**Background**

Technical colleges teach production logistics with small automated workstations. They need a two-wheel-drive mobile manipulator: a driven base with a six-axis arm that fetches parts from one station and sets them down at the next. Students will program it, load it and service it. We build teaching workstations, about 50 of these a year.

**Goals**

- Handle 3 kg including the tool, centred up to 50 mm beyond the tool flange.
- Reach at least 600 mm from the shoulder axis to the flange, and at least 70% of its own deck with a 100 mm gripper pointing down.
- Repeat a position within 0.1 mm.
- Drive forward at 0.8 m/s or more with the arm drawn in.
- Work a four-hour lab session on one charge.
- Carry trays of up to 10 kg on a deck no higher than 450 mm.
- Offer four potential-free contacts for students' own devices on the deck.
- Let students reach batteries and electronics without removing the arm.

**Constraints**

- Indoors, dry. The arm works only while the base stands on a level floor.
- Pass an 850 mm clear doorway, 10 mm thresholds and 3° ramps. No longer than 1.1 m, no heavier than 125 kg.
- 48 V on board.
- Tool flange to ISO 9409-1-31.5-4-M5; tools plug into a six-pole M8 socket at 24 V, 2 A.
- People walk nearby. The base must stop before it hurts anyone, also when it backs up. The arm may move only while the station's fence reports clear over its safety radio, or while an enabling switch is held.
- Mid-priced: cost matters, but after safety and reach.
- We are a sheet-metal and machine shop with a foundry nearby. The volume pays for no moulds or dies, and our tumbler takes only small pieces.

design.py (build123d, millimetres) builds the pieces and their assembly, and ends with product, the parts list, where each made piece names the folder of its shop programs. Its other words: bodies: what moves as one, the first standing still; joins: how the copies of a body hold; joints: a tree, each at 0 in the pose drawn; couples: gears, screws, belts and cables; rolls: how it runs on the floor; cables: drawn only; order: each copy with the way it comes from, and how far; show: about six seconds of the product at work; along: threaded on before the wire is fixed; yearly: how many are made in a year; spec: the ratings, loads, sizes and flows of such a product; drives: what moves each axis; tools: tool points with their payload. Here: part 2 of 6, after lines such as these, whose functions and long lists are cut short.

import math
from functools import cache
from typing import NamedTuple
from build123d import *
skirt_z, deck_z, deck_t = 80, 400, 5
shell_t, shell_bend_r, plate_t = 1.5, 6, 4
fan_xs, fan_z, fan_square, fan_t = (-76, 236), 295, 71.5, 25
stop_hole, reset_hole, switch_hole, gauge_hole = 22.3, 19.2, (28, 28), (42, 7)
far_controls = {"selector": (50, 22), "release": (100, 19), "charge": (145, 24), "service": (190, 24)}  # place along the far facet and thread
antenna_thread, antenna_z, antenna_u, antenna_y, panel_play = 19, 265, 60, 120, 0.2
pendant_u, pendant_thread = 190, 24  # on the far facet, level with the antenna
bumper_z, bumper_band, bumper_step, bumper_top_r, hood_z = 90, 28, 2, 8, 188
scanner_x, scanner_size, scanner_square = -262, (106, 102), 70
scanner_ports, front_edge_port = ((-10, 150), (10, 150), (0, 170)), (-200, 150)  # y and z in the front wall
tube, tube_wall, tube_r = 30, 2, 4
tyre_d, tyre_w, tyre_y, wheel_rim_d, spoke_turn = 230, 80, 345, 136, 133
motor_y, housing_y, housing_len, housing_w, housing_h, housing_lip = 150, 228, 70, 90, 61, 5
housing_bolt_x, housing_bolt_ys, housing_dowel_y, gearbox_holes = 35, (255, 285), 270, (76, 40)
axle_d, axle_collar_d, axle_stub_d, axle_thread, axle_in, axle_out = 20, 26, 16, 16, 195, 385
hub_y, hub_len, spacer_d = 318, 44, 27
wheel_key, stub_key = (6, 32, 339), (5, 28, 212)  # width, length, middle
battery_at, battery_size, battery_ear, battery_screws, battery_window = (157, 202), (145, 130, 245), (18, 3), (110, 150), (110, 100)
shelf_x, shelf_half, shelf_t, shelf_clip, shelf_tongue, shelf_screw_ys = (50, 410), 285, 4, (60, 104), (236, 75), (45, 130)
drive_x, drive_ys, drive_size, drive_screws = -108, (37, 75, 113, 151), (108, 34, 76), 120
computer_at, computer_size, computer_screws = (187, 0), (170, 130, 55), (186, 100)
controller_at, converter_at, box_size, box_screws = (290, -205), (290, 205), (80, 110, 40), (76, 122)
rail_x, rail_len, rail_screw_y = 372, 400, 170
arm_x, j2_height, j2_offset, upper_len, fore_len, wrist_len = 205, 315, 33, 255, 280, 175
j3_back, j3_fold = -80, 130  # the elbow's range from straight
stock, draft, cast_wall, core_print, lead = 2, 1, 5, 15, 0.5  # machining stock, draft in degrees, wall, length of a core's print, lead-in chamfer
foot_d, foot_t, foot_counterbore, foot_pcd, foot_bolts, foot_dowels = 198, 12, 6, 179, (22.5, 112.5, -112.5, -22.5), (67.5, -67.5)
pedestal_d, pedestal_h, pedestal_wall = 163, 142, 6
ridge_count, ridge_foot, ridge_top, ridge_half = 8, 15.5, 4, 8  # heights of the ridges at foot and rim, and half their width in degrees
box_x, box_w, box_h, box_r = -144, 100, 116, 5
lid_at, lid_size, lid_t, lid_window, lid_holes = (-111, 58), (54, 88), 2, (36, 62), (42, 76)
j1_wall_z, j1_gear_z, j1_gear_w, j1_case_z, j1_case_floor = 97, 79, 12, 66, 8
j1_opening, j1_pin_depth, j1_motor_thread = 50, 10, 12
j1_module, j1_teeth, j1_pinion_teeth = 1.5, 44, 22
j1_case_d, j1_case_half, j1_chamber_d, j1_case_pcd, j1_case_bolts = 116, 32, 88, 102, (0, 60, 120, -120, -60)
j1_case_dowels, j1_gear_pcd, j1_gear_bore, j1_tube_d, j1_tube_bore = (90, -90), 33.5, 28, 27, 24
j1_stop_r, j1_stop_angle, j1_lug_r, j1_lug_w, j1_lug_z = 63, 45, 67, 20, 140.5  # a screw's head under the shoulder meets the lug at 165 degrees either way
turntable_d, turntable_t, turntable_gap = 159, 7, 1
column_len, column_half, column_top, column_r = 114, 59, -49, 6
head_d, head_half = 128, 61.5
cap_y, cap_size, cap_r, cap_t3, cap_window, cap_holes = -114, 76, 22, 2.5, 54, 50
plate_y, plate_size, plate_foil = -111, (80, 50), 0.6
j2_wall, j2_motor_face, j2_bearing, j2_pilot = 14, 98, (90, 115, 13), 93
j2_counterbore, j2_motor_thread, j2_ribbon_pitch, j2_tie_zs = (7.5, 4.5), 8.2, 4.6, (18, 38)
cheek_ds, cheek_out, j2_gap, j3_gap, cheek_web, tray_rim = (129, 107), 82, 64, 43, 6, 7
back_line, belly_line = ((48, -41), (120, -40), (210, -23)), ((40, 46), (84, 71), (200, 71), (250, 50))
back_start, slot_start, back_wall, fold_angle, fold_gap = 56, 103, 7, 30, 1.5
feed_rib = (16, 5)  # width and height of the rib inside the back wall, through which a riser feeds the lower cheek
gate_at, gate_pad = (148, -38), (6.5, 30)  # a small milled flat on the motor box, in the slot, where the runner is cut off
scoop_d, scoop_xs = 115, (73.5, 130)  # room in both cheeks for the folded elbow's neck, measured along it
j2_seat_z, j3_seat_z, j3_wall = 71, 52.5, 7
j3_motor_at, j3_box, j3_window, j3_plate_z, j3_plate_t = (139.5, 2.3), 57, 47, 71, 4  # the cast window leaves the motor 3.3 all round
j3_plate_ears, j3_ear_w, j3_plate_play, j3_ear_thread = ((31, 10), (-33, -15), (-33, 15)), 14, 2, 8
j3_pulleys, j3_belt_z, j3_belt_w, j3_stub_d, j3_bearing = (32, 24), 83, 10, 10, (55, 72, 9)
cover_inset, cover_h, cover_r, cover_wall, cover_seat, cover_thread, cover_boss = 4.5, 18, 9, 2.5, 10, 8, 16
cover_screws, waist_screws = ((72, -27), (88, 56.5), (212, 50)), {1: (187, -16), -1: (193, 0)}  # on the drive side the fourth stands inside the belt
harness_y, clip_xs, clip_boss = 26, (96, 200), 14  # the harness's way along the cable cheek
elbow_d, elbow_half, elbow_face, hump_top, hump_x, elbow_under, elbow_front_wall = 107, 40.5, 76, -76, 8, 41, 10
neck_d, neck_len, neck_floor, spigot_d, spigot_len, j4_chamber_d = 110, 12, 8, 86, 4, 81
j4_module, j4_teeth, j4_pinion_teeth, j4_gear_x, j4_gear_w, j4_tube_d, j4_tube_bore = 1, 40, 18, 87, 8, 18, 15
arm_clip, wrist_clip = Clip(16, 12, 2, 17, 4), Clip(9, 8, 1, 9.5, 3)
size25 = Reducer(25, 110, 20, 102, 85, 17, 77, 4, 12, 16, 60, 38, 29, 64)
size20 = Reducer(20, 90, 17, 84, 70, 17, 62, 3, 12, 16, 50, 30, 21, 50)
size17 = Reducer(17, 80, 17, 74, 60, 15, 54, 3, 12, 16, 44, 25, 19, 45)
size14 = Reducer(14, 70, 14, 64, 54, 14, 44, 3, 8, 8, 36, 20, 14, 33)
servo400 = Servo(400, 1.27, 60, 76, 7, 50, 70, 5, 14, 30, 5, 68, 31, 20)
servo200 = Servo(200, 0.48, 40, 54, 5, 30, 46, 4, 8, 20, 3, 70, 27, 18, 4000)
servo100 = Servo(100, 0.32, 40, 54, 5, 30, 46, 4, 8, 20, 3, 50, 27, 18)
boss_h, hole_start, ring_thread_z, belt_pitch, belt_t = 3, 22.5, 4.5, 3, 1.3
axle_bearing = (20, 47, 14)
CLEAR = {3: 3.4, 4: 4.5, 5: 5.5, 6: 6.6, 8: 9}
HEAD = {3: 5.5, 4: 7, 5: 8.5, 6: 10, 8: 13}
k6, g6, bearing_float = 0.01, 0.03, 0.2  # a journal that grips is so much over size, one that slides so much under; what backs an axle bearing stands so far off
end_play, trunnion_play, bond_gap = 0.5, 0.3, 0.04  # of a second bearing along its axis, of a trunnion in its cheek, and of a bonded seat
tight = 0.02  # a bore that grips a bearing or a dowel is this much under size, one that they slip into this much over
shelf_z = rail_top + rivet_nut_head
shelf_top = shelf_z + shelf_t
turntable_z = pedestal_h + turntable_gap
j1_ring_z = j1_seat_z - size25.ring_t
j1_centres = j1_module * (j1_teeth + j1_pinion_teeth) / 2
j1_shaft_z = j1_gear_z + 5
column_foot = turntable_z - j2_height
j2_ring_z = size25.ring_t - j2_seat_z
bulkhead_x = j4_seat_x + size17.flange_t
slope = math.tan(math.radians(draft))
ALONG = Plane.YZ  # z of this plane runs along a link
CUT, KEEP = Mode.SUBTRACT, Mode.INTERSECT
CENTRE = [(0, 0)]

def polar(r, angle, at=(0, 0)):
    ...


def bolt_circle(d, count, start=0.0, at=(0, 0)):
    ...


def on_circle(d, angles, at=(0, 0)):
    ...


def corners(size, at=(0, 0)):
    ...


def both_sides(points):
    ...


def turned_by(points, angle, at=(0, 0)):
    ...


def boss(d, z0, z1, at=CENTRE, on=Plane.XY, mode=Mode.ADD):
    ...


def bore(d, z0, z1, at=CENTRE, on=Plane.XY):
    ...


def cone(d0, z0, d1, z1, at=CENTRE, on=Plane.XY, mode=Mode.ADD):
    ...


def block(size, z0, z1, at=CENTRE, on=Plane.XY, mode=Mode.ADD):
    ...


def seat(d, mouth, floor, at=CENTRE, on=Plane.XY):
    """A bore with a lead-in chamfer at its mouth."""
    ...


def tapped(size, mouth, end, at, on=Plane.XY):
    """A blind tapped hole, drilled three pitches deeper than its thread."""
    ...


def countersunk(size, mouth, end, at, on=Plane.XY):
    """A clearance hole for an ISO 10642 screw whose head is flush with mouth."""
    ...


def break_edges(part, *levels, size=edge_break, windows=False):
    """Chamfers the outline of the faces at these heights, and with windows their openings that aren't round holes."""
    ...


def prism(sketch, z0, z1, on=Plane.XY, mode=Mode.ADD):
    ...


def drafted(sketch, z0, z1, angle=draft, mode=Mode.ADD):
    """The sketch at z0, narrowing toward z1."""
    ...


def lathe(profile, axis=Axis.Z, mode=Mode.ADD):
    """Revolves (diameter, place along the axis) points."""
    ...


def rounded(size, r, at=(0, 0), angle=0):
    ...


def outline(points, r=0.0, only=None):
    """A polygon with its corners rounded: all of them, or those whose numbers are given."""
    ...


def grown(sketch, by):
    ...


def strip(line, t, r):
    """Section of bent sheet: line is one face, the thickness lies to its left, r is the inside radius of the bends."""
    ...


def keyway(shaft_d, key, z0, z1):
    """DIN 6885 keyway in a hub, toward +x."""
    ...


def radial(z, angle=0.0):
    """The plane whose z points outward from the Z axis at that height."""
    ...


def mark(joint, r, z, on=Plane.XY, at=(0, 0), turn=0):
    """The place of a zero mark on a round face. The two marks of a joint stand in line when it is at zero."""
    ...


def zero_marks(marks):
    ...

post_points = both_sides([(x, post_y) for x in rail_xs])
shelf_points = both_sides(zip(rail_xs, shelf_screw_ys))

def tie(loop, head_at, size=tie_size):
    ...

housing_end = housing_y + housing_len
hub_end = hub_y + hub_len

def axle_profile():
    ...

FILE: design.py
key_seats = ((wheel_key, axle_d / 2 - 3.5), (stub_key, axle_stub_d / 2 - 3))


def key_outline(key):
    with BuildSketch() as s:
        with Locations((0, key[2])):
            SlotOverall(key[1], key[0], rotation=90)
    return s.sketch


def make_axle():
    """With DIN 6885 key seats for the wheel and the gearbox."""
    with BuildPart() as part:
        lathe(axle_profile())
        for key, floor in key_seats:
            prism(key_outline(key), floor, axle_d, Plane.YZ, CUT)
    return part.part


def axle_key(key, floor):
    with BuildPart() as part:
        prism(key_outline(key), floor, floor + key[0], Plane.YZ)
    return part.part


def make_axle_spacer():
    start = housing_end - housing_lip
    with BuildPart() as part:
        boss(spacer_d, start, hub_y)
        seat(axle_d, hub_y, start)
        seat(axle_d, start, hub_y)
    return part.part


def tyre():
    """9 x 3 pneumatic tyre with a block tread."""
    r, half, bead, blocks = tyre_d / 2, tyre_w / 2, wheel_rim_d / 2, 44
    with BuildPart() as part:
        with BuildSketch(Plane.XZ):
            with BuildLine():
                ThreePointArc((r - 9, -half + 7), (r, 0), (r - 9, half - 7))
                ThreePointArc((r - 9, half - 7), (r - 28, half), (bead, half - 5))
                Polyline((bead, half - 5), (bead, half - 9), (bead - 7, half - 9), (bead - 7, 9 - half), (bead, 9 - half), (bead, 5 - half))
                ThreePointArc((bead, 5 - half), (r - 28, -half), (r - 9, -half + 7))
            make_face()
            with Locations(*[(r - z * z / 121, z) for z in (-21, -7, 7, 21)]):
                Rectangle(8, 3, mode=CUT)
            with Locations((r - 30, 0)):
                Ellipse(20, half - 9, mode=CUT)
        revolve(axis=Axis.Z)
        with BuildSketch(Plane.XZ, mode=Mode.PRIVATE) as sipe:
            with BuildLine():
                ThreePointArc((r - 16, -half), (r - 3, 0), (r - 16, half))
                Polyline((r - 16, half), (r + 2, half), (r + 2, -half), (r - 16, -half))
            make_face()
        groove = extrude(Plane.XZ * sipe.sketch_local, 1.5, both=True, mode=Mode.PRIVATE)
        with PolarLocations(0, blocks):
            add(groove, mode=CUT)
    return part.part


def rim_face():
    """The bright outer half of the split rim, with four swirl spokes."""
    half, bead = tyre_w / 2, wheel_rim_d / 2
    with BuildPart() as part:
        lathe([
            (42, half - 12), (42, half - 4), (2 * bead - 4, half - 3), (2 * bead, half - 5), (2 * bead, half - 9), (2 * bead - 14, half - 9),
            (2 * bead - 14, half - 22), (2 * bead - 23, half - 22), (2 * bead - 23, half - 12),
        ])
        with BuildSketch(mode=Mode.PRIVATE) as window:
            with BuildLine():
                ThreePointArc(polar(55, 0), polar(55, 38), polar(55, 74))
                ThreePointArc(polar(55, 74), polar(41, 83), polar(26, 92))
                ThreePointArc(polar(26, 92), polar(31, 36), polar(55, 0))
            make_face()
            fillet(window.vertices().sort_by(Axis.X)[:2], 8)
        for k in range(4):
            prism(window.sketch.rotate(Axis.Z, spoke_turn + 90 * k), half - 12, half, mode=CUT)
    return part.part


def rim_back():
    """The black inner half, with the keyed hub and the valve."""
    half, bead, hub = tyre_w / 2, wheel_rim_d / 2, (hub_y - tyre_y, hub_end - tyre_y)
    with BuildPart() as part:
        lathe([
            (axle_d, hub[0]), (axle_d, hub[1]), (35, hub[1]), (35, half - 3), (42, half - 3), (42, half - 22), (2 * bead - 14, half - 22),
            (2 * bead - 14, 9 - half), (2 * bead, 9 - half), (2 * bead, 5 - half), (2 * bead - 20, 5 - half), (2 * bead - 20, half - 26), (36, half - 26),
            (36, hub[0]),
        ])
        keyway(axle_d, wheel_key[0], *hub)
        boss(7, half - 22, half - 8, [polar(44, spoke_turn - 43)])
    return part.part


def gearbox_case():
    """60 mm two-stage planetary gearbox with a hollow keyed output."""
    with BuildPart() as part:
        prism(rounded((60, 60), 6), motor_y, motor_y + 16)
        boss(58, motor_y + 16, housing_y - 8)
        prism(rounded((housing_w, 60), 5), housing_y - 8, housing_y)
        boss(axle_bearing[1] - 0.05, housing_y, housing_y + boss_h - bearing_float)
        bore(servo400.pilot_d, motor_y, motor_y + 4)
        bore(28.1, motor_y, housing_y + boss_h)
        bore(44.1, motor_y + 36, housing_y - 18)
        bore(36.1, motor_y + 20, motor_y + 28)
        bore(41, housing_y, housing_y + boss_h)
        bore(5, motor_y, motor_y + 12, servo_holes(servo400))
        bore(CLEAR[5], housing_y - 8, housing_y, corners(gearbox_holes))
    return part.part


def gearbox_input():
    with BuildPart() as part:
        boss(28, motor_y + 6, motor_y + 35.5)
        boss(36, motor_y + 20.05, motor_y + 27.95)
        bore(servo400.shaft_d, motor_y, motor_y + 31)
        keyway(servo400.shaft_d, servo400.key, motor_y, motor_y + 31)
    return part.part


def gearbox_output():
    with BuildPart() as part:
        boss(44, motor_y + 36.05, housing_y - 18.05)
        boss(28, housing_y - 18.05, housing_y + 1)
        bore(axle_stub_d, axle_in - 2, housing_y + 1)
        keyway(axle_stub_d, stub_key[0], axle_in - 2, housing_y + 1)
    return part.part


def castor_plate(c):
    with BuildPart() as part:
        prism(rounded(c.plate, 8), c.height - 3, c.height)
        boss(c.head_d - 4, c.height - 7, c.height - 3)
        boss(12, c.height - 14, c.height - 7)
        boss(20, c.height - 16, c.height - 14)
        bore(CLEAR[6], c.height - 3, c.height, corners(c.holes))
    return part.part


def castor_fork(c):
    z, inside, crown = c.d / 2, c.width / 2 + 1.5, c.head_d / 2 - 2
    with BuildPart() as part:
        with BuildSketch(Plane.XZ, mode=Mode.PRIVATE) as cheek:
            Polygon((-crown, c.height - 8), (-crown, c.height - 22), (c.trail - 10, z - 9), (c.trail + 13, z), (c.trail + 2, c.height - 26), (crown, c.height - 8), align=None)
            with Locations((c.trail, z)):
                Circle(13.5)
        prism(cheek.sketch_local, -inside - 2.5, inside + 2.5, Plane.XZ)
        block((200, 2 * inside), 0, c.height - 13.95, mode=CUT)
        boss(c.head_d, c.height - 12, c.height - 7.05)
        bore(12.1, c.height - 14, c.height)
        boss(10, -inside - 5, inside + 5, [(c.trail, z)], Plane.XZ)
        for side in (-1, 1):
            boss(16, side * (inside + 2.5), side * (inside + 4), [(c.trail, z)], Plane.XZ)
    return part.part


def roller_fork(c):
    """A low rigid castor. It rides clear of the floor and of a sill, so that the tyres keep their load, and catches the base when it pitches forward."""
    z, inside, root = c.d / 2, c.width / 2 + 1.5, c.plate[0] / 2 - 6
    with BuildPart() as part:
        prism(outline([(-root, c.height - 3), (-8, z - 12), (8, z - 12), (root, c.height - 3)], 8, (1, 2)), -inside - 2.5, inside + 2.5, Plane.XZ)
        block((c.plate[0], 2 * inside), 0, c.height, mode=CUT)
        prism(rounded(c.plate, 6), c.height - 3, c.height)
        boss(10, -inside - 5, inside + 5, [(0, z)], Plane.XZ)
        for side in (-1, 1):
            boss(16, side * (inside + 2.5), side * (inside + 4), [(0, z)], Plane.XZ)
        bore(CLEAR[6], c.height - 3, c.height, corners(c.holes))
    return part.part


def castor_wheel(c):
    half = c.width / 2
    with BuildPart() as part:
        boss(c.d, -half, half)
        fillet(part.edges().filter_by(GeomType.CIRCLE), c.width / 4)
        for side in (-1, 1):
            bore(0.7 * c.d, side * (half - 4), side * half)
        boss(22, -half - 1.4, half + 1.4)
        bore(10.1, -c.width, c.width)
    return part.part


# ================================================================ battery and electrics
box_holes = corners(computer_screws, computer_at) + corners(box_screws, controller_at) + corners(box_screws, converter_at)
rail_holes = both_sides([(rail_x, rail_screw_y)])


def make_shelf():
    """Its tongue lies between the batteries."""
    (x0, x1), (cx, cy), (root, half) = shelf_x, shelf_clip, shelf_tongue
    near = [(x0, -half), (root, -half), (root, -shelf_half), (x1 - cx, -shelf_half), (x1, cy - shelf_half)]
    with BuildPart() as part:
        prism(outline(near + [(x, -y) for x, y in near[::-1]], 6), shelf_z, shelf_top)
        for at in post_points[2:]:
            prism(rounded((tube + 14, tube + 14), 6, at), shelf_z, shelf_top, mode=CUT)
        bore(CLEAR[5], shelf_z, shelf_top, shelf_points)
        bore(4, shelf_z, shelf_top, box_holes + rail_holes)
    return part.part


def socket(size, z, at, height=8):
    """A keyed socket with its plug."""
    block(size, z, z + height, at)
    block((size[0] / 3, size[1] + 2), z, z + height - 3, at)


battery_ports = {"plus": (50, 40), "minus": (50, -40), "switch": (-50, 0)}


def battery():
    """One of two, in a steel case with a mounting ear on each side and a carrying handle."""
    (length, width, height), (ear, ear_t) = battery_size, battery_ear
    with BuildPart() as part:
        prism(rounded((length, width), 8), 0, height)
        chamfer(part.edges().group_by(Axis.Z)[-1], 3)
        prism(rounded((length - 10, width + 2 * ear), 5), 0, ear_t)
        bore(CLEAR[6], 0, ear_t, corners(battery_screws))
        prism(strip([(-48, height), (-48, height + 38), (48, height + 38), (48, height)], 8, 8), -9, 9, Plane.YZ)
        boss(16, height, height + 12, [battery_ports["plus"], battery_ports["minus"]])
        socket((16, 20), height, [battery_ports["switch"]], 12)
    return part.part


def in_row(pitch, *names):
    return {name: pitch * (k - (len(names) - 1) / 2) for k, name in enumerate(names)}


drive_ports = in_row(13, "out", "in", "monitor", "encoder", "motor", "stop out", "stop in", "supply")


def servo_drive():
    length, width, height = drive_size
    with BuildPart() as part:
        block((length, width), 0, height)
        block((drive_screws + 12, width), 0, 2)
        block((6, 5), 6, height, [(x, width / 2 - 2.5) for x in range(-45, 46, 10)], mode=CUT)
        socket((12, 12), height, [(x, -2) for x in drive_ports.values()])
        bore(CLEAR[4], 0, 2, [(side * drive_screws / 2, 0) for side in (-1, 1)])
    return part.part


def cased(size, screws, ports):
    """A finned case on a flanged base."""
    with BuildPart() as part:
        prism(rounded(size[:2], 4), 0, size[2])
        block((max(size[0], screws[0] + 12), max(size[1], screws[1] + 12)), 0, 2)
        block((3, size[1] / 2), size[2] - 5, size[2], [(x, size[1] / 8) for x in range(8 - size[0] // 2, size[0] // 2 - 6, 8)], mode=CUT)
        socket((10, 12), size[2], [(x, -size[1] / 3) for x in ports.values()])
        bore(CLEAR[4], 0, 2, corners(screws))
    return part.part


computer_ports = in_row(20, "scanner", "front antenna", "rear antenna", "service", "controller", "supply")
controller_ports = in_row(12, "drives", "tool", "board", "computer", "safety", "supply")
converter_ports, backup_ports = in_row(18, "0 V out", "24 V", "0 V in", "48 V"), in_row(36, "out", "in")
receiver_ports = in_row(36, "antenna", "relay")


def mounting_rail():
    """EN 60715 top-hat rail, 35 x 7.5."""
    with BuildPart() as part:
        prism(outline([
            (-13.5, 0), (13.5, 0), (13.5, 6.5), (17.5, 6.5), (17.5, 7.5), (12.5, 7.5), (12.5, 1), (-12.5, 1), (-12.5, 7.5), (-17.5, 7.5), (-17.5, 6.5),
            (-13.5, 6.5),
        ]), -rail_len / 2, rail_len / 2, Plane.XZ)
        bore(CLEAR[4], 0, 1, [(0, y) for _, y in rail_holes])
    return part.part


rail_gear = {  # width, and terminals on each shoulder
    "breaker": (36, 2), "fuses": (36, 3), "contactor 1": (45, 3), "contactor 2": (45, 3), "precharge": (18, 1), "bus": (72, 4), "terminals": (45, 4), "relay": (90, 10),
}  # fmt: skip
module_h, module_terminal, module_gap = 58, 28, 1


def module_y(name):
    """The modules stand side by side from the rail's far end."""
    before = list(rail_gear.values())[: list(rail_gear).index(name)]
    return rail_len / 2 - 4 - sum(width + module_gap for width, _ in before) - rail_gear[name][0] / 2


def poles(name):
    width, count = rail_gear[name]
    return [width * ((k + 0.5) / count - 0.5) for k in range(count)]


def rail_module(name):
    """A case that clips over the rail, with a row of terminals on each shoulder."""
    width = rail_gear[name][0]
    with BuildPart() as part:
        block((72, width), 3, module_h)
        block((40, width), module_h, module_h + 16)
        block((35, width), 6.5, 7.5, mode=CUT)
        block((31, width), 3, 7.5, mode=CUT)
        bore(8, module_h - 3, module_h, [(side * module_terminal, y) for side in (-1, 1) for y in poles(name)])
        if name == "breaker":
            block((8, width - 6), module_h + 16, module_h + 26)
    return part.part


scanner_thread, scanner_socket = 8, 6


def scanner():
    """Looks out over the bumper, 200 above the floor."""
    body, back = hood_z - skirt_z, scanner_size[0] / 2
    with BuildPart() as part:
        prism(rounded(scanner_size, 12), 0, body)
        cone(76, body, 92, body + 28)
        boss(94, body + 28, body + 44)
        bore(12, back - scanner_socket, back, [(y, z - skirt_z) for y, z in scanner_ports], ALONG)
        bore(4, 0, scanner_thread, corners((scanner_square,) * 2))
    return part.part


def fan():
    """Blows toward its struts, at +z."""
    with BuildPart() as part:
        prism(rounded((80, 80), 4), 0, fan_t)
        bore(76, 0, fan_t)
        boss(32, 3, fan_t)
        for k in range(4):
            prism(rounded((24, 3), 1, polar(27, 45 + 90 * k), 45 + 90 * k), fan_t - 3, fan_t)
        with Locations(*[Rot(0, 0, 360 * k / 7) * Pos(25, 0, 11) * Rot(35, 0, 0) for k in range(7)]):
            Box(22, 20, 1)
        bore(4.4, 0, fan_t, corners((fan_square,) * 2))
    return part.part


# ================================================================ panel controls (z = 0 is the panel's outer face)
def stop_body():
    with BuildPart() as part:
        cone(36, 0, 30, 12)
        boss(22, -38, 0)
        bore(16.1, -2, 12)
        bore(19, 0, 5)
    return part.part


def stop_mushroom():
    with BuildPart() as part:
        boss(40, 20, 35)
        fillet(part.edges().group_by(Axis.Z)[-1], 4)
        boss(16, 3, 20)
        boss(18.8, 4, 5)
    return part.part


def push_button():
    with BuildPart() as part:
        cone(25, 0, 22, 2.5)
        boss(19, -28, 0)
        bore(17, 1.5, 2.5)
        boss(16, 1.5, 3.5)
    return part.part


def charge_socket():
    """Plus, minus and a pilot contact, sunk under a spring lid."""
    with BuildPart() as part:
        boss(31, 0, 3)
        boss(far_controls["charge"][1], -24, 0)
        bore(19, -2, 3)
        bore(3.5, -14, -2, bolt_circle(9, 3))
        block((2, 3), -2, 3, [(9, 0)])
        boss(29, 3.5, 6)
        block((12, 4), 3, 6, [(0, 13)])
    return part.part


def service_socket():
    """RJ45, for a laptop or the teach pendant's screen."""
    with BuildPart() as part:
        boss(29, 0, 3)
        boss(far_controls["service"][1], -24, 0)
        block((12, 8), -12, 3, mode=CUT)
        block((6, 3), -12, 3, [(0, -5)], mode=CUT)
    return part.part


def pendant_socket():
    """For the two channels of the teach pendant's enabling switch."""
    with BuildPart() as part:
        boss(29, 0, 3)
        boss(pendant_thread, -24, 0)
        bore(17, -6, 3)
        bore(1.5, -14, -6, bolt_circle(9, 4))
        block((2, 3), -6, 3, [(8, 0)])
    return part.part


def release_selector():
    """Chooses the brake that the release button opens."""
    with BuildPart() as part:
        cone(30, 0, 27, 4)
        boss(far_controls["selector"][1], -38, 0)
        prism(rounded((8, 26), 3), 4, 18)
    return part.part


def antenna():
    """A puck on a hollow stud."""
    with BuildPart() as part:
        cone(48, 0, 42, 14)
        fillet(part.edges().group_by(Axis.Z)[-1], 4)
        boss(antenna_thread, -15, 0)
    return part.part


def panel_nut(d):
    with BuildPart() as part:
        with BuildSketch():
            RegularPolygon(d / 2 + 2.5, 6, major_radius=False)
            Circle(d / 2, mode=CUT)
        extrude(amount=4)
    return part.part


def snap_in(hole, bezel, depth):
    """A panel case with a bezel, and a sprung barb at each end."""
    block((hole[0] - 0.2, hole[1] - 0.2), -depth, 0)
    prism(rounded(bezel, 1.5), 0, 2.5)
    for side in (-1, 1):
        block((1.2, hole[1]), -12, -0.2, [(side * (hole[0] / 2 - 1.7), 0)], mode=CUT)
        prism(outline([(side * (hole[0] / 2 - 0.2), -shell_t), (side * (hole[0] / 2 + 0.5), -shell_t), (side * (hole[0] / 2 - 0.2), -7)]), -hole[1] / 4, hole[1] / 4, Plane.XZ)


def main_switch():
    with BuildPart() as part:
        snap_in(switch_hole, (32, 32), 24)
        prism(outline([(-11, 2.5), (11, 2.5), (11, 8), (0, 4), (-11, 3.5)]), -11, 11, Plane.YZ)
    return part.part


def charge_gauge():
    with BuildPart() as part:
        snap_in(gauge_hole, (46, 10), 18)
        block((34, 4), 2, 2.5, mode=CUT)
    return part.part


# ================================================================ servo motors (z = 0 is the mounting face, the shaft points to +z)
def servo_holes(m):
    return bolt_circle(m.pcd, 4, 45) if m.frame == 60 else bolt_circle(m.pcd, 2, 45)


def servo_section(m, relieved=True):
    with BuildSketch() as s:
        Rectangle(m.frame, m.frame)
        Circle(m.corner_d / 2 + (3 if m.frame == 60 and not relieved else 0), mode=KEEP)
        if relieved:
            with PolarLocations(m.pcd / 2 + 3, 4, 45):
                SlotCenterToCenter(6, HEAD[m.screw] + 1.5, mode=CUT)
    return s.sketch


def servo_plugs(m):
    """Where the power and the encoder cable leave, and which way. The 400 W motor's plugs look toward the shaft."""
    back = -m.stator - m.brake
    if m.watts == 400:
        return [(side * 7.5, 34, back) for side in (-1, 1)], (0, 0, 1)
    return [(side * m.frame / 6, m.frame / 3 - 0.5, back - 11) for side in (-1, 1)], (0, 0, -1)


@cache
def servo_stator(m):
    with BuildPart() as part:
        prism(servo_section(m, False), -m.flange_t, 0)
        prism(servo_section(m), -m.stator, -m.flange_t)
        boss(m.pilot_d - 0.03, 0, 2.5)
        bore(m.shaft_d + 0.1, -m.stator, 2.5)
        bore(m.frame / 2 + 0.6, 6 - m.stator, -10)
        bore(CLEAR[m.screw], -m.flange_t, 0, servo_holes(m))
    return part.part


@cache
def servo_rotor(m):
    back = -m.stator - m.brake
    with BuildPart() as part:
        boss(m.shaft_d, back - 8, m.shaft_len)
        chamfer(part.edges().group_by(Axis.Z)[-1], lead)
        boss(m.frame / 2, 6.05 - m.stator, -10.05)
        boss(m.frame * 0.65, -m.stator - 7, -m.stator - 4)
        boss(m.frame / 3, back - 8, back - 7)
        block((m.key, m.key - 0.02), 4, m.shaft_len - 1, [(m.shaft_d / 2 - m.key * 0.1, 0)])
        bore(m.key, m.shaft_len - 2.5 * m.key, m.shaft_len)
    return part.part


@cache
def servo_brake(m):
    with BuildPart() as part:
        prism(servo_section(m), -m.stator - m.brake, -m.stator)
        bore(m.shaft_d + 1, -m.stator - m.brake, -m.stator)
        bore(m.frame * 0.7, -m.stator - 7.3, -m.stator - 3.7)
    return part.part


@cache
def servo_encoder(m):
    back, (plugs, way) = -m.stator - m.brake, servo_plugs(m)
    with BuildPart() as part:
        boss(m.frame * 0.8, back - m.encoder, back)
        chamfer(part.edges().group_by(Axis.Z)[0], 2)
        block((m.frame, m.frame), back - m.encoder, back, [(0, m.frame * 0.72)], mode=CUT)
        bore(m.frame / 3 + 2, back - 10, back)
        for x, y, _ in plugs:
            top = 37.3 if way[2] > 0 else y + m.frame / 8
            block((m.frame / 4 - 2, top - m.frame * 0.21), back - 11, back, [(x, (top + m.frame * 0.21) / 2)])
    return part.part


# ================================================================ strain wave units (z = 0 is the flange's shoulder, the ring points to +z)
def flange_holes(r):
    return bolt_circle(r.flange_pcd, r.flange_screws, 180 / r.flange_screws if r.flange_screws > 4 else 0)


def ring_holes(r):
    return bolt_circle(r.ring_pcd, r.ring_screws, min(hole_start, 180 / r.ring_screws))


def spline_d(r):
    return 2.4 * r.size


@cache
def reducer_flange(r):
    """Outer ring of the crossed roller bearing, with the flexspline."""
    with BuildPart() as part:
        boss(r.flange_d - 0.03, -r.flange_t, 0)
        chamfer(part.edges().filter_by(GeomType.CIRCLE), 0.3)
        boss(r.boss_d - 0.03, -r.flange_t - boss_h, -r.flange_t)
        bore(r.ring_d + 0.07, 4 - r.flange_t, 0)
        bore(r.ring_d + 4.1, 6 - r.flange_t, -3)
        boss(spline_d(r), 4 - r.flange_t, r.ring_t - 4.5)
        bore(spline_d(r) - 2, 4 - r.flange_t, r.ring_t)
        bore(r.shaft_d + 0.1, -r.flange_t - boss_h, 0)
        bore(CLEAR[r.screw], -r.flange_t, 0, flange_holes(r))
    return part.part


@cache
def reducer_ring(r):
    """Inner ring of the crossed roller bearing, with the circular spline."""
    with BuildPart() as part:
        boss(r.ring_d - 0.03, 4.5 - r.flange_t, r.ring_t)
        chamfer(part.edges().group_by(Axis.Z)[-1], 0.3)
        boss(r.ring_d + 4, 6.05 - r.flange_t, -3.05)
        bore(spline_d(r) + 0.2, -r.flange_t, r.ring_t - 4)
        bore(r.shaft_d + 0.1, 0, r.ring_t)
        lathe([(r.o_ring, r.ring_t), (r.o_ring + 4.2, r.ring_t), (r.o_ring + 4.2, r.ring_t - 1.2), (r.o_ring, r.ring_t - 1.2)], mode=CUT)
        bore(r.screw, ring_thread_z, r.ring_t, ring_holes(r))
    return part.part


def wave_cam(r):
    boss(spline_d(r) - 2.1, 1, r.ring_t - 4.05)


def hollow_input(r, z0, z1, flat_z=None):
    """Wave generator on a hollow shaft from z0 to z1, with a flat for a set screw, or with tapped holes in its end."""
    with BuildPart() as part:
        boss(r.shaft_d, z0, z1)
        wave_cam(r)
        bore(r.bore, z0, z1)
        if flat_z is None:
            bore(3, z1 - 8, z1, bolt_circle(j1_gear_pcd, 4))
        else:
            block((2, r.shaft_d), flat_z - 2.5, flat_z + 2.5, [(r.shaft_d / 2 + 0.5, 0)], mode=CUT)
    return part.part


def stub_input(r, d, z0, flat_z):
    """Wave generator on a solid shaft, whose stub has a flat for a set screw."""
    with BuildPart() as part:
        boss(r.shaft_d, -r.flange_t - boss_h, r.ring_t - 1)
        wave_cam(r)
        boss(d, z0, -r.flange_t - boss_h)
        block((2, d), flat_z - 2.5, flat_z + 2.5, [(d / 2 + 0.5, 0)], mode=CUT)
    return part.part


def keyed_input(r, m, face, way, sunk=1):
    """Wave generator for the shaft of a motor whose face stands at that z and which points that way; its hub is bored and faced to order."""
    ends, tip = (-r.flange_t - 1, r.ring_t - sunk)[::way], face + way * m.shaft_len
    with BuildPart() as part:
        boss(r.shaft_d, *ends)
        wave_cam(r)
        bore(m.shaft_d, ends[0], tip)
        keyway(m.shaft_d, m.key, ends[0], tip)
        bore(CLEAR[m.key], tip, ends[1])
        bore(HEAD[m.key] + 1.5, tip + way * 4, ends[1])
    return part.part


def o_ring(r):
    with BuildPart() as part:
        Torus(r.o_ring / 2 + 0.75, 0.75)
    return part.part


def lip_seal(size):
    with BuildPart() as part:
        lathe([(size[1], 0), (size[1], size[2]), (size[0], size[2]), (size[0], size[2] - 4), (size[0] + 3, size[2] - 1.5), (size[1] - 3, size[2] - 1.5), (size[1] - 3, 0)])
    return part.part


def bearing_ring(size, outer):
    inside, outside, width = size
    middle = inside + 0.32 * (outside - inside)
    with BuildPart() as part:
        boss(outside if outer else middle, 0, width)
        if outer:
            chamfer(part.edges().filter_by(GeomType.CIRCLE), 0.3)
        bore(middle + 0.1 if outer else inside, 0, width)
    return part.part


def thin_bearing_ring(size, outer):
    (inside, outside, width), play = size, 0.05 * outer
    with BuildPart() as part:
        add(bearing_ring(size, outer))
        boss(inside + 0.7 * (outside - inside) + 2 * play, width / 4 - play, 3 * width / 4 + play, mode=CUT if outer else Mode.ADD)
        bore(inside, 0, width)
    return part.part


# ================================================================ belts and gears
def pulley_d(teeth):
    return teeth * belt_pitch / math.pi - 0.76


def pulley(teeth, belt_w, shaft_d, key=0):
    """HTD 3M pulley about the belt's middle plane. The motor's is keyed and flanged."""
    half = belt_w / 2 + (0.3 if key else 1)
    with BuildPart() as part:
        boss(pulley_d(teeth), -half, half)
        bore(1.9, -half, half, bolt_circle(pulley_d(teeth) - 0.6, teeth, 180 / teeth))
        if key:
            for side in (-1, 1):
                boss(pulley_d(teeth) + 4, side * half, side * (half + 0.7))
            keyway(shaft_d, key, -half - 0.7, half + 0.7)
        bore(shaft_d, -belt_w, belt_w)
        bore(3, 0, teeth, on=radial(0))
    return part.part


def belt(teeth, centres, width):
    """HTD 3M belt from a pulley at the origin to one on +x."""
    angle = math.degrees(math.acos((pulley_d(teeth[0]) - pulley_d(teeth[1])) / 2 / centres))
    with BuildPart() as part:
        with BuildSketch():
            for extra, mode in ((belt_t, Mode.ADD), (0, CUT)):
                a, b = (pulley_d(n) / 2 + extra for n in teeth)
                with BuildLine():
                    ThreePointArc(polar(a, angle), (-a, 0), polar(a, -angle))
                    Line(polar(a, -angle), polar(b, -angle, (centres, 0)))
                    ThreePointArc(polar(b, -angle, (centres, 0)), (centres + b, 0), polar(b, angle, (centres, 0)))
                    Line(polar(b, angle, (centres, 0)), polar(a, angle))
                make_face(mode=mode)
        extrude(amount=width / 2, both=True)
    return part.part


backlash = 0.05


def gear_outline(module, teeth):
    """Involute teeth of 20 degrees, the first on +x."""
    pitch, pressure = module * teeth / 2, math.radians(20)
    base, root, tip = pitch * math.cos(pressure), pitch - 1.25 * module, pitch + module
    involute = lambda r: math.tan(a := math.acos(min(base / r, 1))) - a
    half = lambda r: math.degrees((math.pi * module / 2 - backlash) / (2 * pitch) + involute(pitch) - involute(r))
    start = max(base, root)
    radii = [start + (tip - start) * f for f in (0, 0.15, 0.4, 0.7, 1)]
    with BuildSketch() as s:
        with BuildLine():
            for k in range(teeth):
                middle, step = 360 * k / teeth, 360 / teeth
                for side in (-1, 1):
                    Spline(*[polar(r, middle + side * half(r)) for r in radii])
                    if root < base:
                        Line(polar(root, middle + side * half(base)), polar(base, middle + side * half(base)))
                ThreePointArc(polar(tip, middle - half(tip)), polar(tip, middle), polar(tip, middle + half(tip)))
                ThreePointArc(polar(root, middle + half(start)), polar(root, middle + step / 2), polar(root, middle + step - half(start)))
        make_face()
    return s.sketch


def make_j1_gear():
    """Screwed to the end of the hollow input shaft."""
    with BuildPart() as part:
        prism(gear_outline(j1_module, j1_teeth), 0, j1_gear_w)
        seat(size25.shaft_d, j1_gear_w, j1_shaft_z - j1_gear_z)
        bore(j1_gear_bore, 0, j1_gear_w)
        bore(CLEAR[3], 0, j1_gear_w, bolt_circle(j1_gear_pcd, 4))
    return part.part


pinion_hub = 8


def pinion_hub_d(module, teeth):
    return math.floor(module * (teeth - 2.5))


def pinion(module, teeth, width, m):
    """Keyed to a motor's shaft, with a set screw; the hub points to -z."""
    with BuildPart() as part:
        prism(gear_outline(module, teeth), 0, width + 2)
        boss(pinion_hub_d(module, teeth), -pinion_hub, 0)
        seat(m.shaft_d, -pinion_hub, width + 2)
        keyway(m.shaft_d, m.key, -pinion_hub, width + 2)
        bore(3, 0, module * teeth, on=radial(-pinion_hub / 2, 90))
    return part.part


def make_j1_pinion():
    return pinion(j1_module, j1_pinion_teeth, j1_gear_w, servo400)


def make_j4_pinion():
    return pinion(j4_module, j4_pinion_teeth, j4_gear_w, servo100)


j4_gear_hub = (34, 7)


def make_j4_gear():
    with BuildPart() as part:
        prism(gear_outline(j4_module, j4_teeth), 0, j4_gear_w)
        boss(j4_gear_hub[0], j4_gear_w, j4_gear_w + j4_gear_hub[1])
        seat(size17.shaft_d, j4_gear_w + j4_gear_hub[1], 0)
        bore(3, 0, j4_gear_hub[0], on=radial(j4_gear_w + j4_gear_hub[1] / 2))
    return part.part


cable_tubes = {  # outside, bore, length, length of the pressed end, interference
    "j1": (j1_tube_d, j1_tube_bore, turntable_z + 12 - j1_case_z, j1_case_floor, 0.06),
    "j4": (j4_tube_d, j4_tube_bore, bulkhead_x + 8 - elbow_face, neck_floor, 0.04),
}
tube_collar = (2, 1.5)


def cable_tube_profile(d, inside, length, pressed, interference):
    """Keeps the harness off a spinning hollow shaft; its end at z = 0 is pressed in up to the collar."""
    fit, collar, back, mouth = d + interference, d + 2 * tube_collar[0], pressed + tube_collar[1], inside + 2 * lead
    return [
        (mouth, 0), (d - 0.6, 0), (fit, 0.3), (fit, pressed), (collar, pressed), (collar, back), (d, back), (d, length - 0.3), (d - 0.6, length),
        (mouth, length), (inside, length - lead), (inside, lead),
    ]  # fmt: skip


def cable_tube(joint):
    with BuildPart() as part:
        lathe(cable_tube_profile(*cable_tubes[joint]))
    return part.part


def make_j1_cable_tube():
    return cable_tube("j1")


def make_j4_cable_tube():
    return cable_tube("j4")


# ================================================================ pedestal
j1_motor_at = (-j1_centres, 0)
j1_motor_holes = bolt_circle(servo400.pcd, 4, 45, j1_motor_at)
j1_case_screws, j1_case_pins = on_circle(j1_case_pcd, j1_case_bolts), on_circle(j1_case_pcd, j1_case_dowels)
lid_z = box_w / 2 - 1.5
LID_PLANES = (Plane.XZ, Plane((0, 0, 0), x_dir=(1, 0, 0), z_dir=(0, 1, 0)))
lid_centres = (lid_at, (lid_at[0], -lid_at[1]))
j1_lug_at = polar(j1_lug_r, j1_stop_angle + 180)
pedestal_marks = [mark("J1", pedestal_d / 2 - slope * pedestal_h, pedestal_h - 4)]


def j1_case_outline():
    with BuildSketch() as s:
        Circle(j1_case_d / 2)
        add(rounded((2 * j1_case_half, 2 * j1_case_half), 6, j1_motor_at))
        fillet([v for v in s.vertices() if abs(math.hypot(v.X, v.Y) - j1_case_d / 2) < 0.01 and v.X < 0], 11)
    return s.sketch

def barrel_section(z):
    """The pedestal's barrel, with narrow ribs that flare toward the foot."""
    r, pitch = pedestal_d / 2 - slope * z, 360 / ridge_count
    height = ridge_top + (ridge_foot - ridge_top) * ((pedestal_h + stock - z) / (pedestal_h + stock - foot_t + 2)) ** 2.5
    with BuildSketch(Plane.XY.offset(z)) as s:
        with BuildLine():
            for k in range(ridge_count):
                start, end = pitch * k - ridge_half, pitch * k + ridge_half
                crest = [polar(r + height * share, pitch * k + ridge_half * off) for off, share in ((-0.62, 0.25), (-0.36, 0.85), (0, 1), (0.36, 0.85), (0.62, 0.25))]
                Spline(polar(r, start), *crest, polar(r, end), tangents=[polar(1, start + 90), polar(1, end + 90)])
                ThreePointArc(polar(r, end), polar(r, pitch * (k + 0.5)), polar(r, start + pitch))
        make_face()
    return s.sketch


@cache
def pedestal_form():
    top, inside = pedestal_h + stock, pedestal_d - 2 * pedestal_wall
    with BuildPart() as part:
        loft([barrel_section(foot_t - 2 + (top - foot_t + 2) * k / 5) for k in range(6)])
        with BuildPart(mode=Mode.PRIVATE) as foot:
            cone(foot_d, -stock, foot_d - 2 * slope * (foot_t + stock), foot_t)
            fillet(foot.edges().group_by(Axis.Z)[-1], 1.5)
        with BuildPart(mode=Mode.PRIVATE) as box:
            drafted(rounded((-box_x, box_w + 3), box_r + 3, (box_x / 2, 0)), -stock, box_h)
            fillet(box.edges().group_by(Axis.Z)[-1], 4)
        add([foot.part, box.part])
        with BuildPart(mode=Mode.PRIVATE) as well:
            cone(inside - 7, j1_ring_z + 3, inside - 5, top)
            fillet(well.edges().group_by(Axis.Z)[0], 4)
        add(well.part, mode=CUT)
        drafted(rounded((j1_lug_w, j1_lug_w), 2, j1_lug_at, j1_stop_angle), j1_ring_z + 2, j1_lug_z)
    return part.part


@cache
def pedestal_core():
    inside, ceiling, low = pedestal_d - 2 * pedestal_wall, j1_wall_z + 3, -stock - core_print
    with BuildPart() as part:
        cone(inside, low, inside - 5, ceiling)
        fillet(part.edges().group_by(Axis.Z)[-1], 3)
        prism(rounded((-box_x - pedestal_wall - 2, box_w - 2 * pedestal_wall), 8, ((box_x + pedestal_wall + 2) / 2, 0)), low, ceiling)
        prism(rounded((46, box_w - 2 * pedestal_wall - 4), 6, (box_x + 33, 0)), ceiling, box_h - pedestal_wall)
        drafted(grown(j1_case_outline(), 1), ceiling, j1_wall_z - stock, 5, CUT)
    return part.part


def lid_seat(at):
    return rounded((lid_size[0] + 1, lid_size[1] + 1), 5.5, at)


def make_pedestal():
    with BuildPart() as part:
        add(pedestal_form())
        add(pedestal_core(), mode=CUT)
        block((400, 400), -stock, 0, mode=CUT)
        block((400, 400), pedestal_h, pedestal_h + stock, mode=CUT)
        prism(grown(j1_case_outline(), 2), j1_wall_z - stock, j1_wall_z, mode=CUT)
        seat(size25.ring_d, j1_ring_z + 3, j1_ring_z)
        bore(j1_opening, j1_wall_z, j1_ring_z)
        bore(CLEAR[4], j1_wall_z, j1_ring_z, ring_holes(size25))
        bore(5, j1_wall_z, j1_ring_z + 3, j1_case_screws)
        bore(4 - tight, j1_wall_z, j1_ring_z + 3, j1_case_pins)
        bore(CLEAR[8], 0, foot_t, on_circle(foot_pcd, foot_bolts))
        bore(14, foot_t - foot_counterbore, foot_t, on_circle(foot_pcd, foot_bolts))
        bore(6 + tight, 0, foot_t, on_circle(foot_pcd, foot_dowels))
        for plane, at in zip(LID_PLANES, lid_centres):
            prism(lid_seat(at), lid_z, box_w, plane, CUT)
            prism(rounded(lid_window, 6, at), lid_z - 10, lid_z, plane, CUT)
            bore(3, lid_z - 10, lid_z, corners(lid_holes, at), plane)
        zero_marks(pedestal_marks)
    return part.part


def make_box_lid():
    with BuildPart() as part:
        prism(rounded(lid_size, 5), 0, lid_t)
        bore(CLEAR[3], 0, lid_t, corners(lid_holes))
    return part.part


def encoder_cells():
    with BuildPart() as part:
        prism(rounded((32, 56), 5), -17, 0)
        block((8, 6), -22, -17)
    return part.part


def j1_chamber():
    with BuildSketch() as s:
        Circle(j1_chamber_d / 2)
        with Locations(j1_motor_at):
            Circle(servo400.pilot_d / 2 + 1)
    return s.sketch


def make_j1_gear_case():
    """Carries the J1 motor and closes the spur gears in."""
    floor = j1_case_z + j1_case_floor
    with BuildPart() as part:
        prism(j1_case_outline(), j1_case_z, j1_wall_z)
        prism(j1_chamber(), floor, j1_wall_z, mode=CUT)
        seat(servo400.pilot_d, j1_case_z, floor, [j1_motor_at])
        seat(j1_tube_d, j1_case_z, floor)
        bore(CLEAR[5], j1_case_z, j1_wall_z, j1_case_screws)
        bore(4 + tight, j1_wall_z - j1_pin_depth, j1_wall_z, j1_case_pins)
        bore(5, j1_case_z, j1_wall_z, j1_motor_holes[::3])
        tapped(5, j1_case_z, j1_case_z + j1_motor_thread, j1_motor_holes[1:3])
    return part.part


# ================================================================ shoulder
UPRIGHT = Plane((-j2_offset, 0, 0), x_dir=(1, 0, 0), z_dir=(0, 1, 0))  # z along J1
cap_at = (-j2_offset, cap_y)
cap_points = corners((cap_holes, cap_holes), cap_at)
j2_motor_z = j2_ring_z + j2_wall
j2_bearing_z = head_half - j2_bearing[2]
column_floor = column_foot + 10
plate_x = column_len / 2 - j2_offset + 0.5
j1_stop_at = [polar(j1_stop_r, j1_stop_angle)]
shoulder_marks = [mark("J1", turntable_d / 2, column_foot + 3, UPRIGHT), mark("J2", head_d / 2 - slope * head_half, 5 - head_half)]


def column_side(inset=0.0, foot=column_foot):
    """The column, blended into the round of the head."""
    x0, x1, r = -j2_offset - column_len / 2 + inset, column_len / 2 - j2_offset - inset, head_d / 2 - (inset or 0.5)
    with BuildSketch() as s:
        add(outline([(x0, foot), (x1, foot), (x1, column_top - inset), (x0, column_top - inset)], *((3, (0, 1, 3)) if inset else (8, (3,)))))
        Circle(r)
        fillet([v for v in s.vertices() if v.Y < -1 and abs(math.hypot(v.X, v.Y) - r) < 0.01], 3.5)
    return s.sketch


@cache
def shoulder_form():
    with BuildPart() as part:
        drafted(column_side(), 0, column_half)
        fillet([e for e in part.edges().group_by(Axis.Z)[-1] if e.center().Y > column_foot + 5], column_r)
        cone(head_d, 0, head_d - 2 * slope * (head_half + stock), head_half + stock)
        mirror(about=Plane.XY)
        half = turntable_d / 2
        with BuildPart(mode=Mode.PRIVATE) as table:
            boss(turntable_d, column_foot - 2 * stock, column_foot + 2 * turntable_t, on=UPRIGHT)
            low, high = column_foot - stock, column_foot + turntable_t
            prism(outline([(low, -half), (high - slope * half, -half), (high, 0), (high - slope * half, half), (low, half), (low - slope * half, 0)]), -200, 200, Plane.YZ, KEEP)
        add(table.part)
        with BuildPart(mode=Mode.PRIVATE) as pad:
            drafted(rounded((8, plate_size[1] + 4), 1.5, (plate_x - 1.5, plate_y)), 0, plate_size[0] / 2 + 2)
            mirror(about=Plane.XY)
        add(pad.part)
        cone(size25.ring_d - 4, -head_half - stock, size25.ring_d - 6, j2_ring_z - stock, mode=CUT)
    return part.part


@cache
def shoulder_core():
    inside = column_half - cast_wall
    with BuildPart() as part:
        prism(column_side(cast_wall + 1, column_floor), -inside, inside)
        fillet([e for e in part.edges() if abs(e.center().Z) > inside - 1], 2.5)
        boss(j2_motor_face - 2, -inside, j2_motor_z + stock, mode=CUT)
        boss(head_d, j2_bearing_z - 5, inside, mode=CUT)
        boss(j2_bearing[1] - 7, 0, head_half + stock + core_print)
        boss(servo400.pilot_d - 2 * stock, -head_half - stock - core_print, 0)
        boss(cap_window, -column_half - core_print, column_half + core_print, [cap_at])
        boss(size25.boss_d - 2 * stock, column_foot - 2 * stock - core_print, column_floor + 1, on=UPRIGHT)
    return part.part


def make_shoulder():
    with BuildPart() as part:
        add(shoulder_form())
        add(shoulder_core(), mode=CUT)
        for side in (-1, 1):
            bore(head_d + 2, side * head_half, side * (head_half + stock))
            bore(3, side * (column_half - 8), side * column_half, cap_points)
        block((200, 200), column_foot - 2 * stock, column_foot, on=UPRIGHT, mode=CUT)
        block((plate_size[1] + 8, 2 * column_half), plate_x, plate_x + 2 * stock, [(plate_y, 0)], ALONG, CUT)
        seat(size25.boss_d, column_foot, column_floor, on=UPRIGHT)
        bore(4, column_foot, column_floor, flange_holes(size25), UPRIGHT)
        bore(8, column_foot, column_floor, j1_stop_at, UPRIGHT)
        seat(size25.ring_d, -head_half, j2_ring_z)
        bore(j2_motor_face, j2_motor_z, j2_motor_z + stock)
        seat(servo400.pilot_d, j2_motor_z, j2_ring_z)
        seat(j2_bearing[1] + bond_gap, head_half, j2_bearing_z)
        bore(CLEAR[4], j2_ring_z, j2_motor_z, ring_holes(size25))
        bore(j2_counterbore[0], j2_motor_z - j2_counterbore[1], j2_motor_z, ring_holes(size25))
        tapped(5, j2_motor_z, j2_motor_z - j2_motor_thread, servo_holes(servo400))  # blind, so that the O-ring's face stays whole
        zero_marks(shoulder_marks)
    return part.part


def make_shoulder_cap():
    with BuildPart() as part:
        prism(rounded((cap_size, cap_size), cap_r), 0, cap_t3)
        fillet(part.edges().group_by(Axis.Z)[-1], 2)
        boss(cap_window - 2, -3, 0)
        bore(cap_window - 6, -3, 0)
        countersunk(3, cap_t3, 0, corners((cap_holes, cap_holes)))
    return part.part


def j2_cable_tie():
    """Holds the harness flat on the J2 motor's underside, and the motor's own leads on its rear."""
    flat, corner, ribbon = servo400.frame / 2, 23.5, 4.5 * j2_ribbon_pitch
    return tie(outline([
        (-flat, -corner), (-ribbon, -flat - 6), (ribbon, -flat - 6), (flat, -corner), (flat + 8, -11), (flat + 8, 11), (flat, corner), (corner, flat), (-corner, flat), (-flat, corner),
    ]), (-flat - 3, 0))  # fmt: skip


def make_name_plate():
    with BuildPart() as part:
        prism(rounded(plate_size, 2), 0, plate_foil)
    return part.part


# ================================================================ upper arm
J3_AT = [(upper_len, 0)]
j3_ears = turned_by(j3_plate_ears, -fold_angle, j3_motor_at)
j3_motor_holes = turned_by(servo_holes(servo200), 90)
j3_centres = math.dist(j3_motor_at, J3_AT[0])
j3_belt_angle = math.degrees(math.atan2(j3_motor_at[1], j3_motor_at[0] - upper_len))
pad_rise = 4
tray_floor_z, clip_screw_at = j2_gap + cheek_web, [(x, harness_y - arm_clip.reach) for x in clip_xs]
FOLDED = Plane(Pos(upper_len, 0, 0) * Rot(0, 0, j3_fold) * ALONG.location)  # z along the forearm when the elbow is folded right in
upper_arm_marks = [mark("J2", cheek_ds[0] / 2 - slope * j2_gap, -j2_gap - 5, turn=-90), mark("J3", cheek_ds[1] / 2 - slope * j3_gap, -j3_gap - 5, at=J3_AT[0])]


def trunnion_holes(r):
    return bolt_circle(r.flange_pcd, 4, 45) if r is size14 else bolt_circle(r.flange_pcd, 6, 30)


def shifted(points, by):
    return [(x + by[0], y + by[1]) for x, y in points]


@cache
def cheek_outline():
    with BuildSketch() as s:
        with BuildLine():
            ThreePointArc(*back_line)
            Polyline(back_line[2], J3_AT[0], *belly_line[::-1], (0, 0), back_line[0])
        make_face()
        fillet([v for v in s.vertices() if v.Y > belly_line[1][1] - 1], 30)
        Circle(cheek_ds[0] / 2)
        with Locations(J3_AT[0]):
            Circle(cheek_ds[1] / 2)
        waists = [v for v in s.vertices() if 10 < v.X < upper_len - 20 and min(abs(math.dist((v.X, v.Y), c) - d / 2) for c, d in zip([(0, 0), *J3_AT], cheek_ds)) < 0.01]
        fillet(waists, 8)
        fillet([v for v in s.vertices() if v.Y > 40 and abs(math.dist((v.X, v.Y), J3_AT[0]) - cheek_ds[1] / 2) < 0.01 and v.X < upper_len], 8)
    return s.sketch


def fold_line(t, inset=0.0):
    """The face of the motor box, which lies along the shoulder's column when J2 is folded right over."""
    reach = column_len / 2 + j2_offset + fold_gap + inset
    return ((reach + t * math.sin(math.radians(fold_angle))) / math.cos(math.radians(fold_angle)), t)


def j2_fork():
    """Room for the shoulder between the cheeks."""
    inner, belly = back_line[0][1] + back_wall, belly_line[1][1]
    corner_t = (slot_start * math.cos(math.radians(fold_angle)) - column_len / 2 - j2_offset - fold_gap) / math.sin(math.radians(fold_angle))
    with BuildSketch() as s:
        add(outline([
            (-90, -90), polar(58, -120, (back_start, back_line[0][1])), (back_start, back_line[0][1]), (back_start + 4, inner), (slot_start, inner),
            (slot_start, corner_t), fold_line(belly + 0.5), (fold_line(belly)[0] - 24, 95), (-90, 95),
        ], 4, (4, 6)))
        Circle(head_d / 2 + 2.5)
        add(rounded((feed_rib[0], 2 * feed_rib[1]), 4, (cover_screws[0][0], inner)), mode=CUT)
    return s.sketch


def j3_fork():
    """Room for the elbow between the cheeks, round the motor box. The box's back lies in the J2 fork's face."""
    wall = slot_start + cast_wall + 1
    with BuildSketch() as s:
        Polygon((wall, -70), (upper_len + 80, -70), (upper_len + 80, 95), (wall, 95), align=None)
        add(on_j3_plate(rounded((j3_box + 30, j3_box), 11, (-15, 0))), mode=CUT)
    return s.sketch


def j3_plate_ends(extra=0.0):
    """The tongue toward J3 and the broad end toward J2, about the motor's axis."""
    (x0, y0), (x1, _), (_, y1) = j3_plate_ears
    sizes = (((2 * j3_ear_w, j3_ear_w), (x0 - j3_ear_w / 2, y0)), ((2 * j3_ear_w, 2 * y1 + j3_ear_w), (x1 + j3_ear_w / 2, 0)))
    return [rounded((length + 2 * extra, width + 2 * extra), 6 + extra, at) for (length, width), at in sizes]


def on_j3_plate(sketch):
    return Pos(*j3_motor_at) * sketch.rotate(Axis.Z, -fold_angle)


def cover_points(side):
    return [*cover_screws, waist_screws[side]]


def rim_boss(x, y):
    return rounded((cover_boss, 2 * cover_boss), 7.5, (x, y + math.copysign(cover_boss / 2, y)))


@cache
def upper_arm_form():
    """Both cheeks are trays; the pads under the reducers and trunnions stand up in them."""
    top = cheek_out + stock
    with BuildPart() as part:
        drafted(cheek_outline(), 0, top)
        with BuildPart(mode=Mode.PRIVATE) as tray:
            with BuildSketch(mode=Mode.PRIVATE) as deep:
                Polygon((slot_start + cast_wall + 1, -70), (400, -70), (400, 95), fold_line(95, cast_wall + 1.5), (slot_start + cast_wall + 1, -7.2), align=None)
            drafted(grown(cheek_outline(), -tray_rim), top, j3_seat_z + stock)
            with BuildPart(mode=Mode.PRIVATE) as step:
                block((600, 300), 0, tray_floor_z)
                drafted(deep.sketch, tray_floor_z, 0, mode=CUT)
            add(step.part, mode=CUT)
            cone(size25.flange_d + 12, j2_gap, size25.flange_d + 10, j2_seat_z + pad_rise, mode=CUT)
            cone(size20.flange_d + 12, j3_gap, size20.flange_d + 10, j3_seat_z + pad_rise, J3_AT, mode=CUT)
            cone(2 * (j3_seat_z + stock) - 2, scoop_xs[0] - 7, scoop_d + 2 * cast_wall, scoop_xs[0] - cast_wall, on=FOLDED, mode=CUT)
            bore(scoop_d + 2 * cast_wall, scoop_xs[0] - cast_wall, scoop_xs[1], on=FOLDED)
            for at in cover_screws:
                drafted(rim_boss(*at), j3_gap, top, 1.5, CUT)
            cone(size25.flange_d - 2 * stock, j2_seat_z + pad_rise, size25.flange_d - 3 * stock, j2_seat_z + stock)
            cone(size20.flange_d - 2 * stock, j3_seat_z + pad_rise, size20.flange_d - 3 * stock, j3_seat_z + stock, J3_AT)
        add(tray.part, mode=CUT)
        drafted(rounded((gate_pad[0], 4 * stock), 0.5, (gate_at[0], gate_at[1] + stock)), 0, gate_pad[1] / 2)
        cone(size25.ring_d - 2, j2_seat_z + stock, size25.ring_d - 5, 0, mode=CUT)
        cone(size20.ring_d - 2, j3_seat_z + stock, size20.ring_d - 4, 0, J3_AT, mode=CUT)
        mirror(about=Plane.XY)
        with BuildPart(mode=Mode.PRIVATE) as waist:
            drafted(rim_boss(*waist_screws[1]), j3_gap, top, 1.5)
            drafted(grown(cheek_outline(), -tray_rim / 2), j3_gap, top, mode=KEEP)
        add(waist.part)
        cone(cover_boss, -j3_seat_z, cover_boss - 2, -top, [waist_screws[-1]])
        cone(clip_boss + 1, j3_seat_z, clip_boss, tray_floor_z, clip_screw_at[1:])
        for shape in j3_plate_ends(1):
            drafted(on_j3_plate(shape), -j3_seat_z, -j3_plate_z - stock)
        for side in (-1, 1):
            drafted(on_j3_plate(rounded((j3_window, j3_window), 6.5)), 0, side * (j3_plate_z + stock), -draft, CUT)
    return part.part


def j2_fork_core():
    with BuildPart() as part:
        prism(j2_fork(), -j2_gap, j2_gap)
    return part.part


def j3_fork_core():
    with BuildPart() as part:
        prism(j3_fork(), -j3_gap, j3_gap)
        boss(scoop_d, *scoop_xs, on=FOLDED)
        block((j3_gap, scoop_d), scoop_xs[0] - 2, scoop_xs[1], [(-j3_gap / 2, 0)], FOLDED)
        block((gate_pad[0], 8 * stock), -gate_pad[1] / 2, gate_pad[1] / 2, [(gate_at[0], gate_at[1] + 3 * stock)], mode=CUT)
    return part.part


def pilot_d(bearing):
    """Of the bore in a cheek that takes a trunnion."""
    return j2_pilot if bearing is j2_bearing else bearing[1] + 2


def make_upper_arm():
    with BuildPart() as part:
        add(upper_arm_form())
        add([j2_fork_core(), j3_fork_core()], mode=CUT)
        block((2 * gate_pad[0], 2 * stock), -gate_pad[1], gate_pad[1], [(gate_at[0], gate_at[1] - stock)], mode=CUT)
        for side in (-1, 1):
            block((800, 400), side * cheek_out, side * (cheek_out + stock), mode=CUT)
            tapped(4, side * cheek_out, side * (cheek_out - cover_thread), cover_points(side))
        for r, at, z, gap, bearing in ((size25, CENTRE, j2_seat_z, j2_gap, j2_bearing), (size20, J3_AT, j3_seat_z, j3_gap, j3_bearing)):
            seat(r.flange_d, -z - pad_rise, -z, at)
            bore(r.ring_d + 2, -z, -gap, at)
            bore(r.screw, -z, -gap, shifted(flange_holes(r), at[0]))
            bore(r.flange_d + 1, z, z + pad_rise, at)
            seat(pilot_d(bearing), z, gap, at)
            bore(r.screw, z, gap, shifted(trunnion_holes(r), at[0]))
        for shape in j3_plate_ends(j3_plate_play):
            prism(on_j3_plate(shape), -j3_plate_z - stock, -j3_plate_z, mode=CUT)
        tapped(4, -j3_plate_z, j3_ear_thread - j3_plate_z, j3_ears[:1])
        bore(4, -j3_plate_z, -j2_gap, j3_ears[1:])
        bore(4, tray_floor_z, j2_gap, clip_screw_at[:1])
        tapped(4, tray_floor_z, tray_floor_z - cover_thread, clip_screw_at[1:])
        break_edges(part, -cheek_out, cheek_out, size=lead)  # the milled rims beside the covers
        zero_marks(upper_arm_marks)
    return part.part
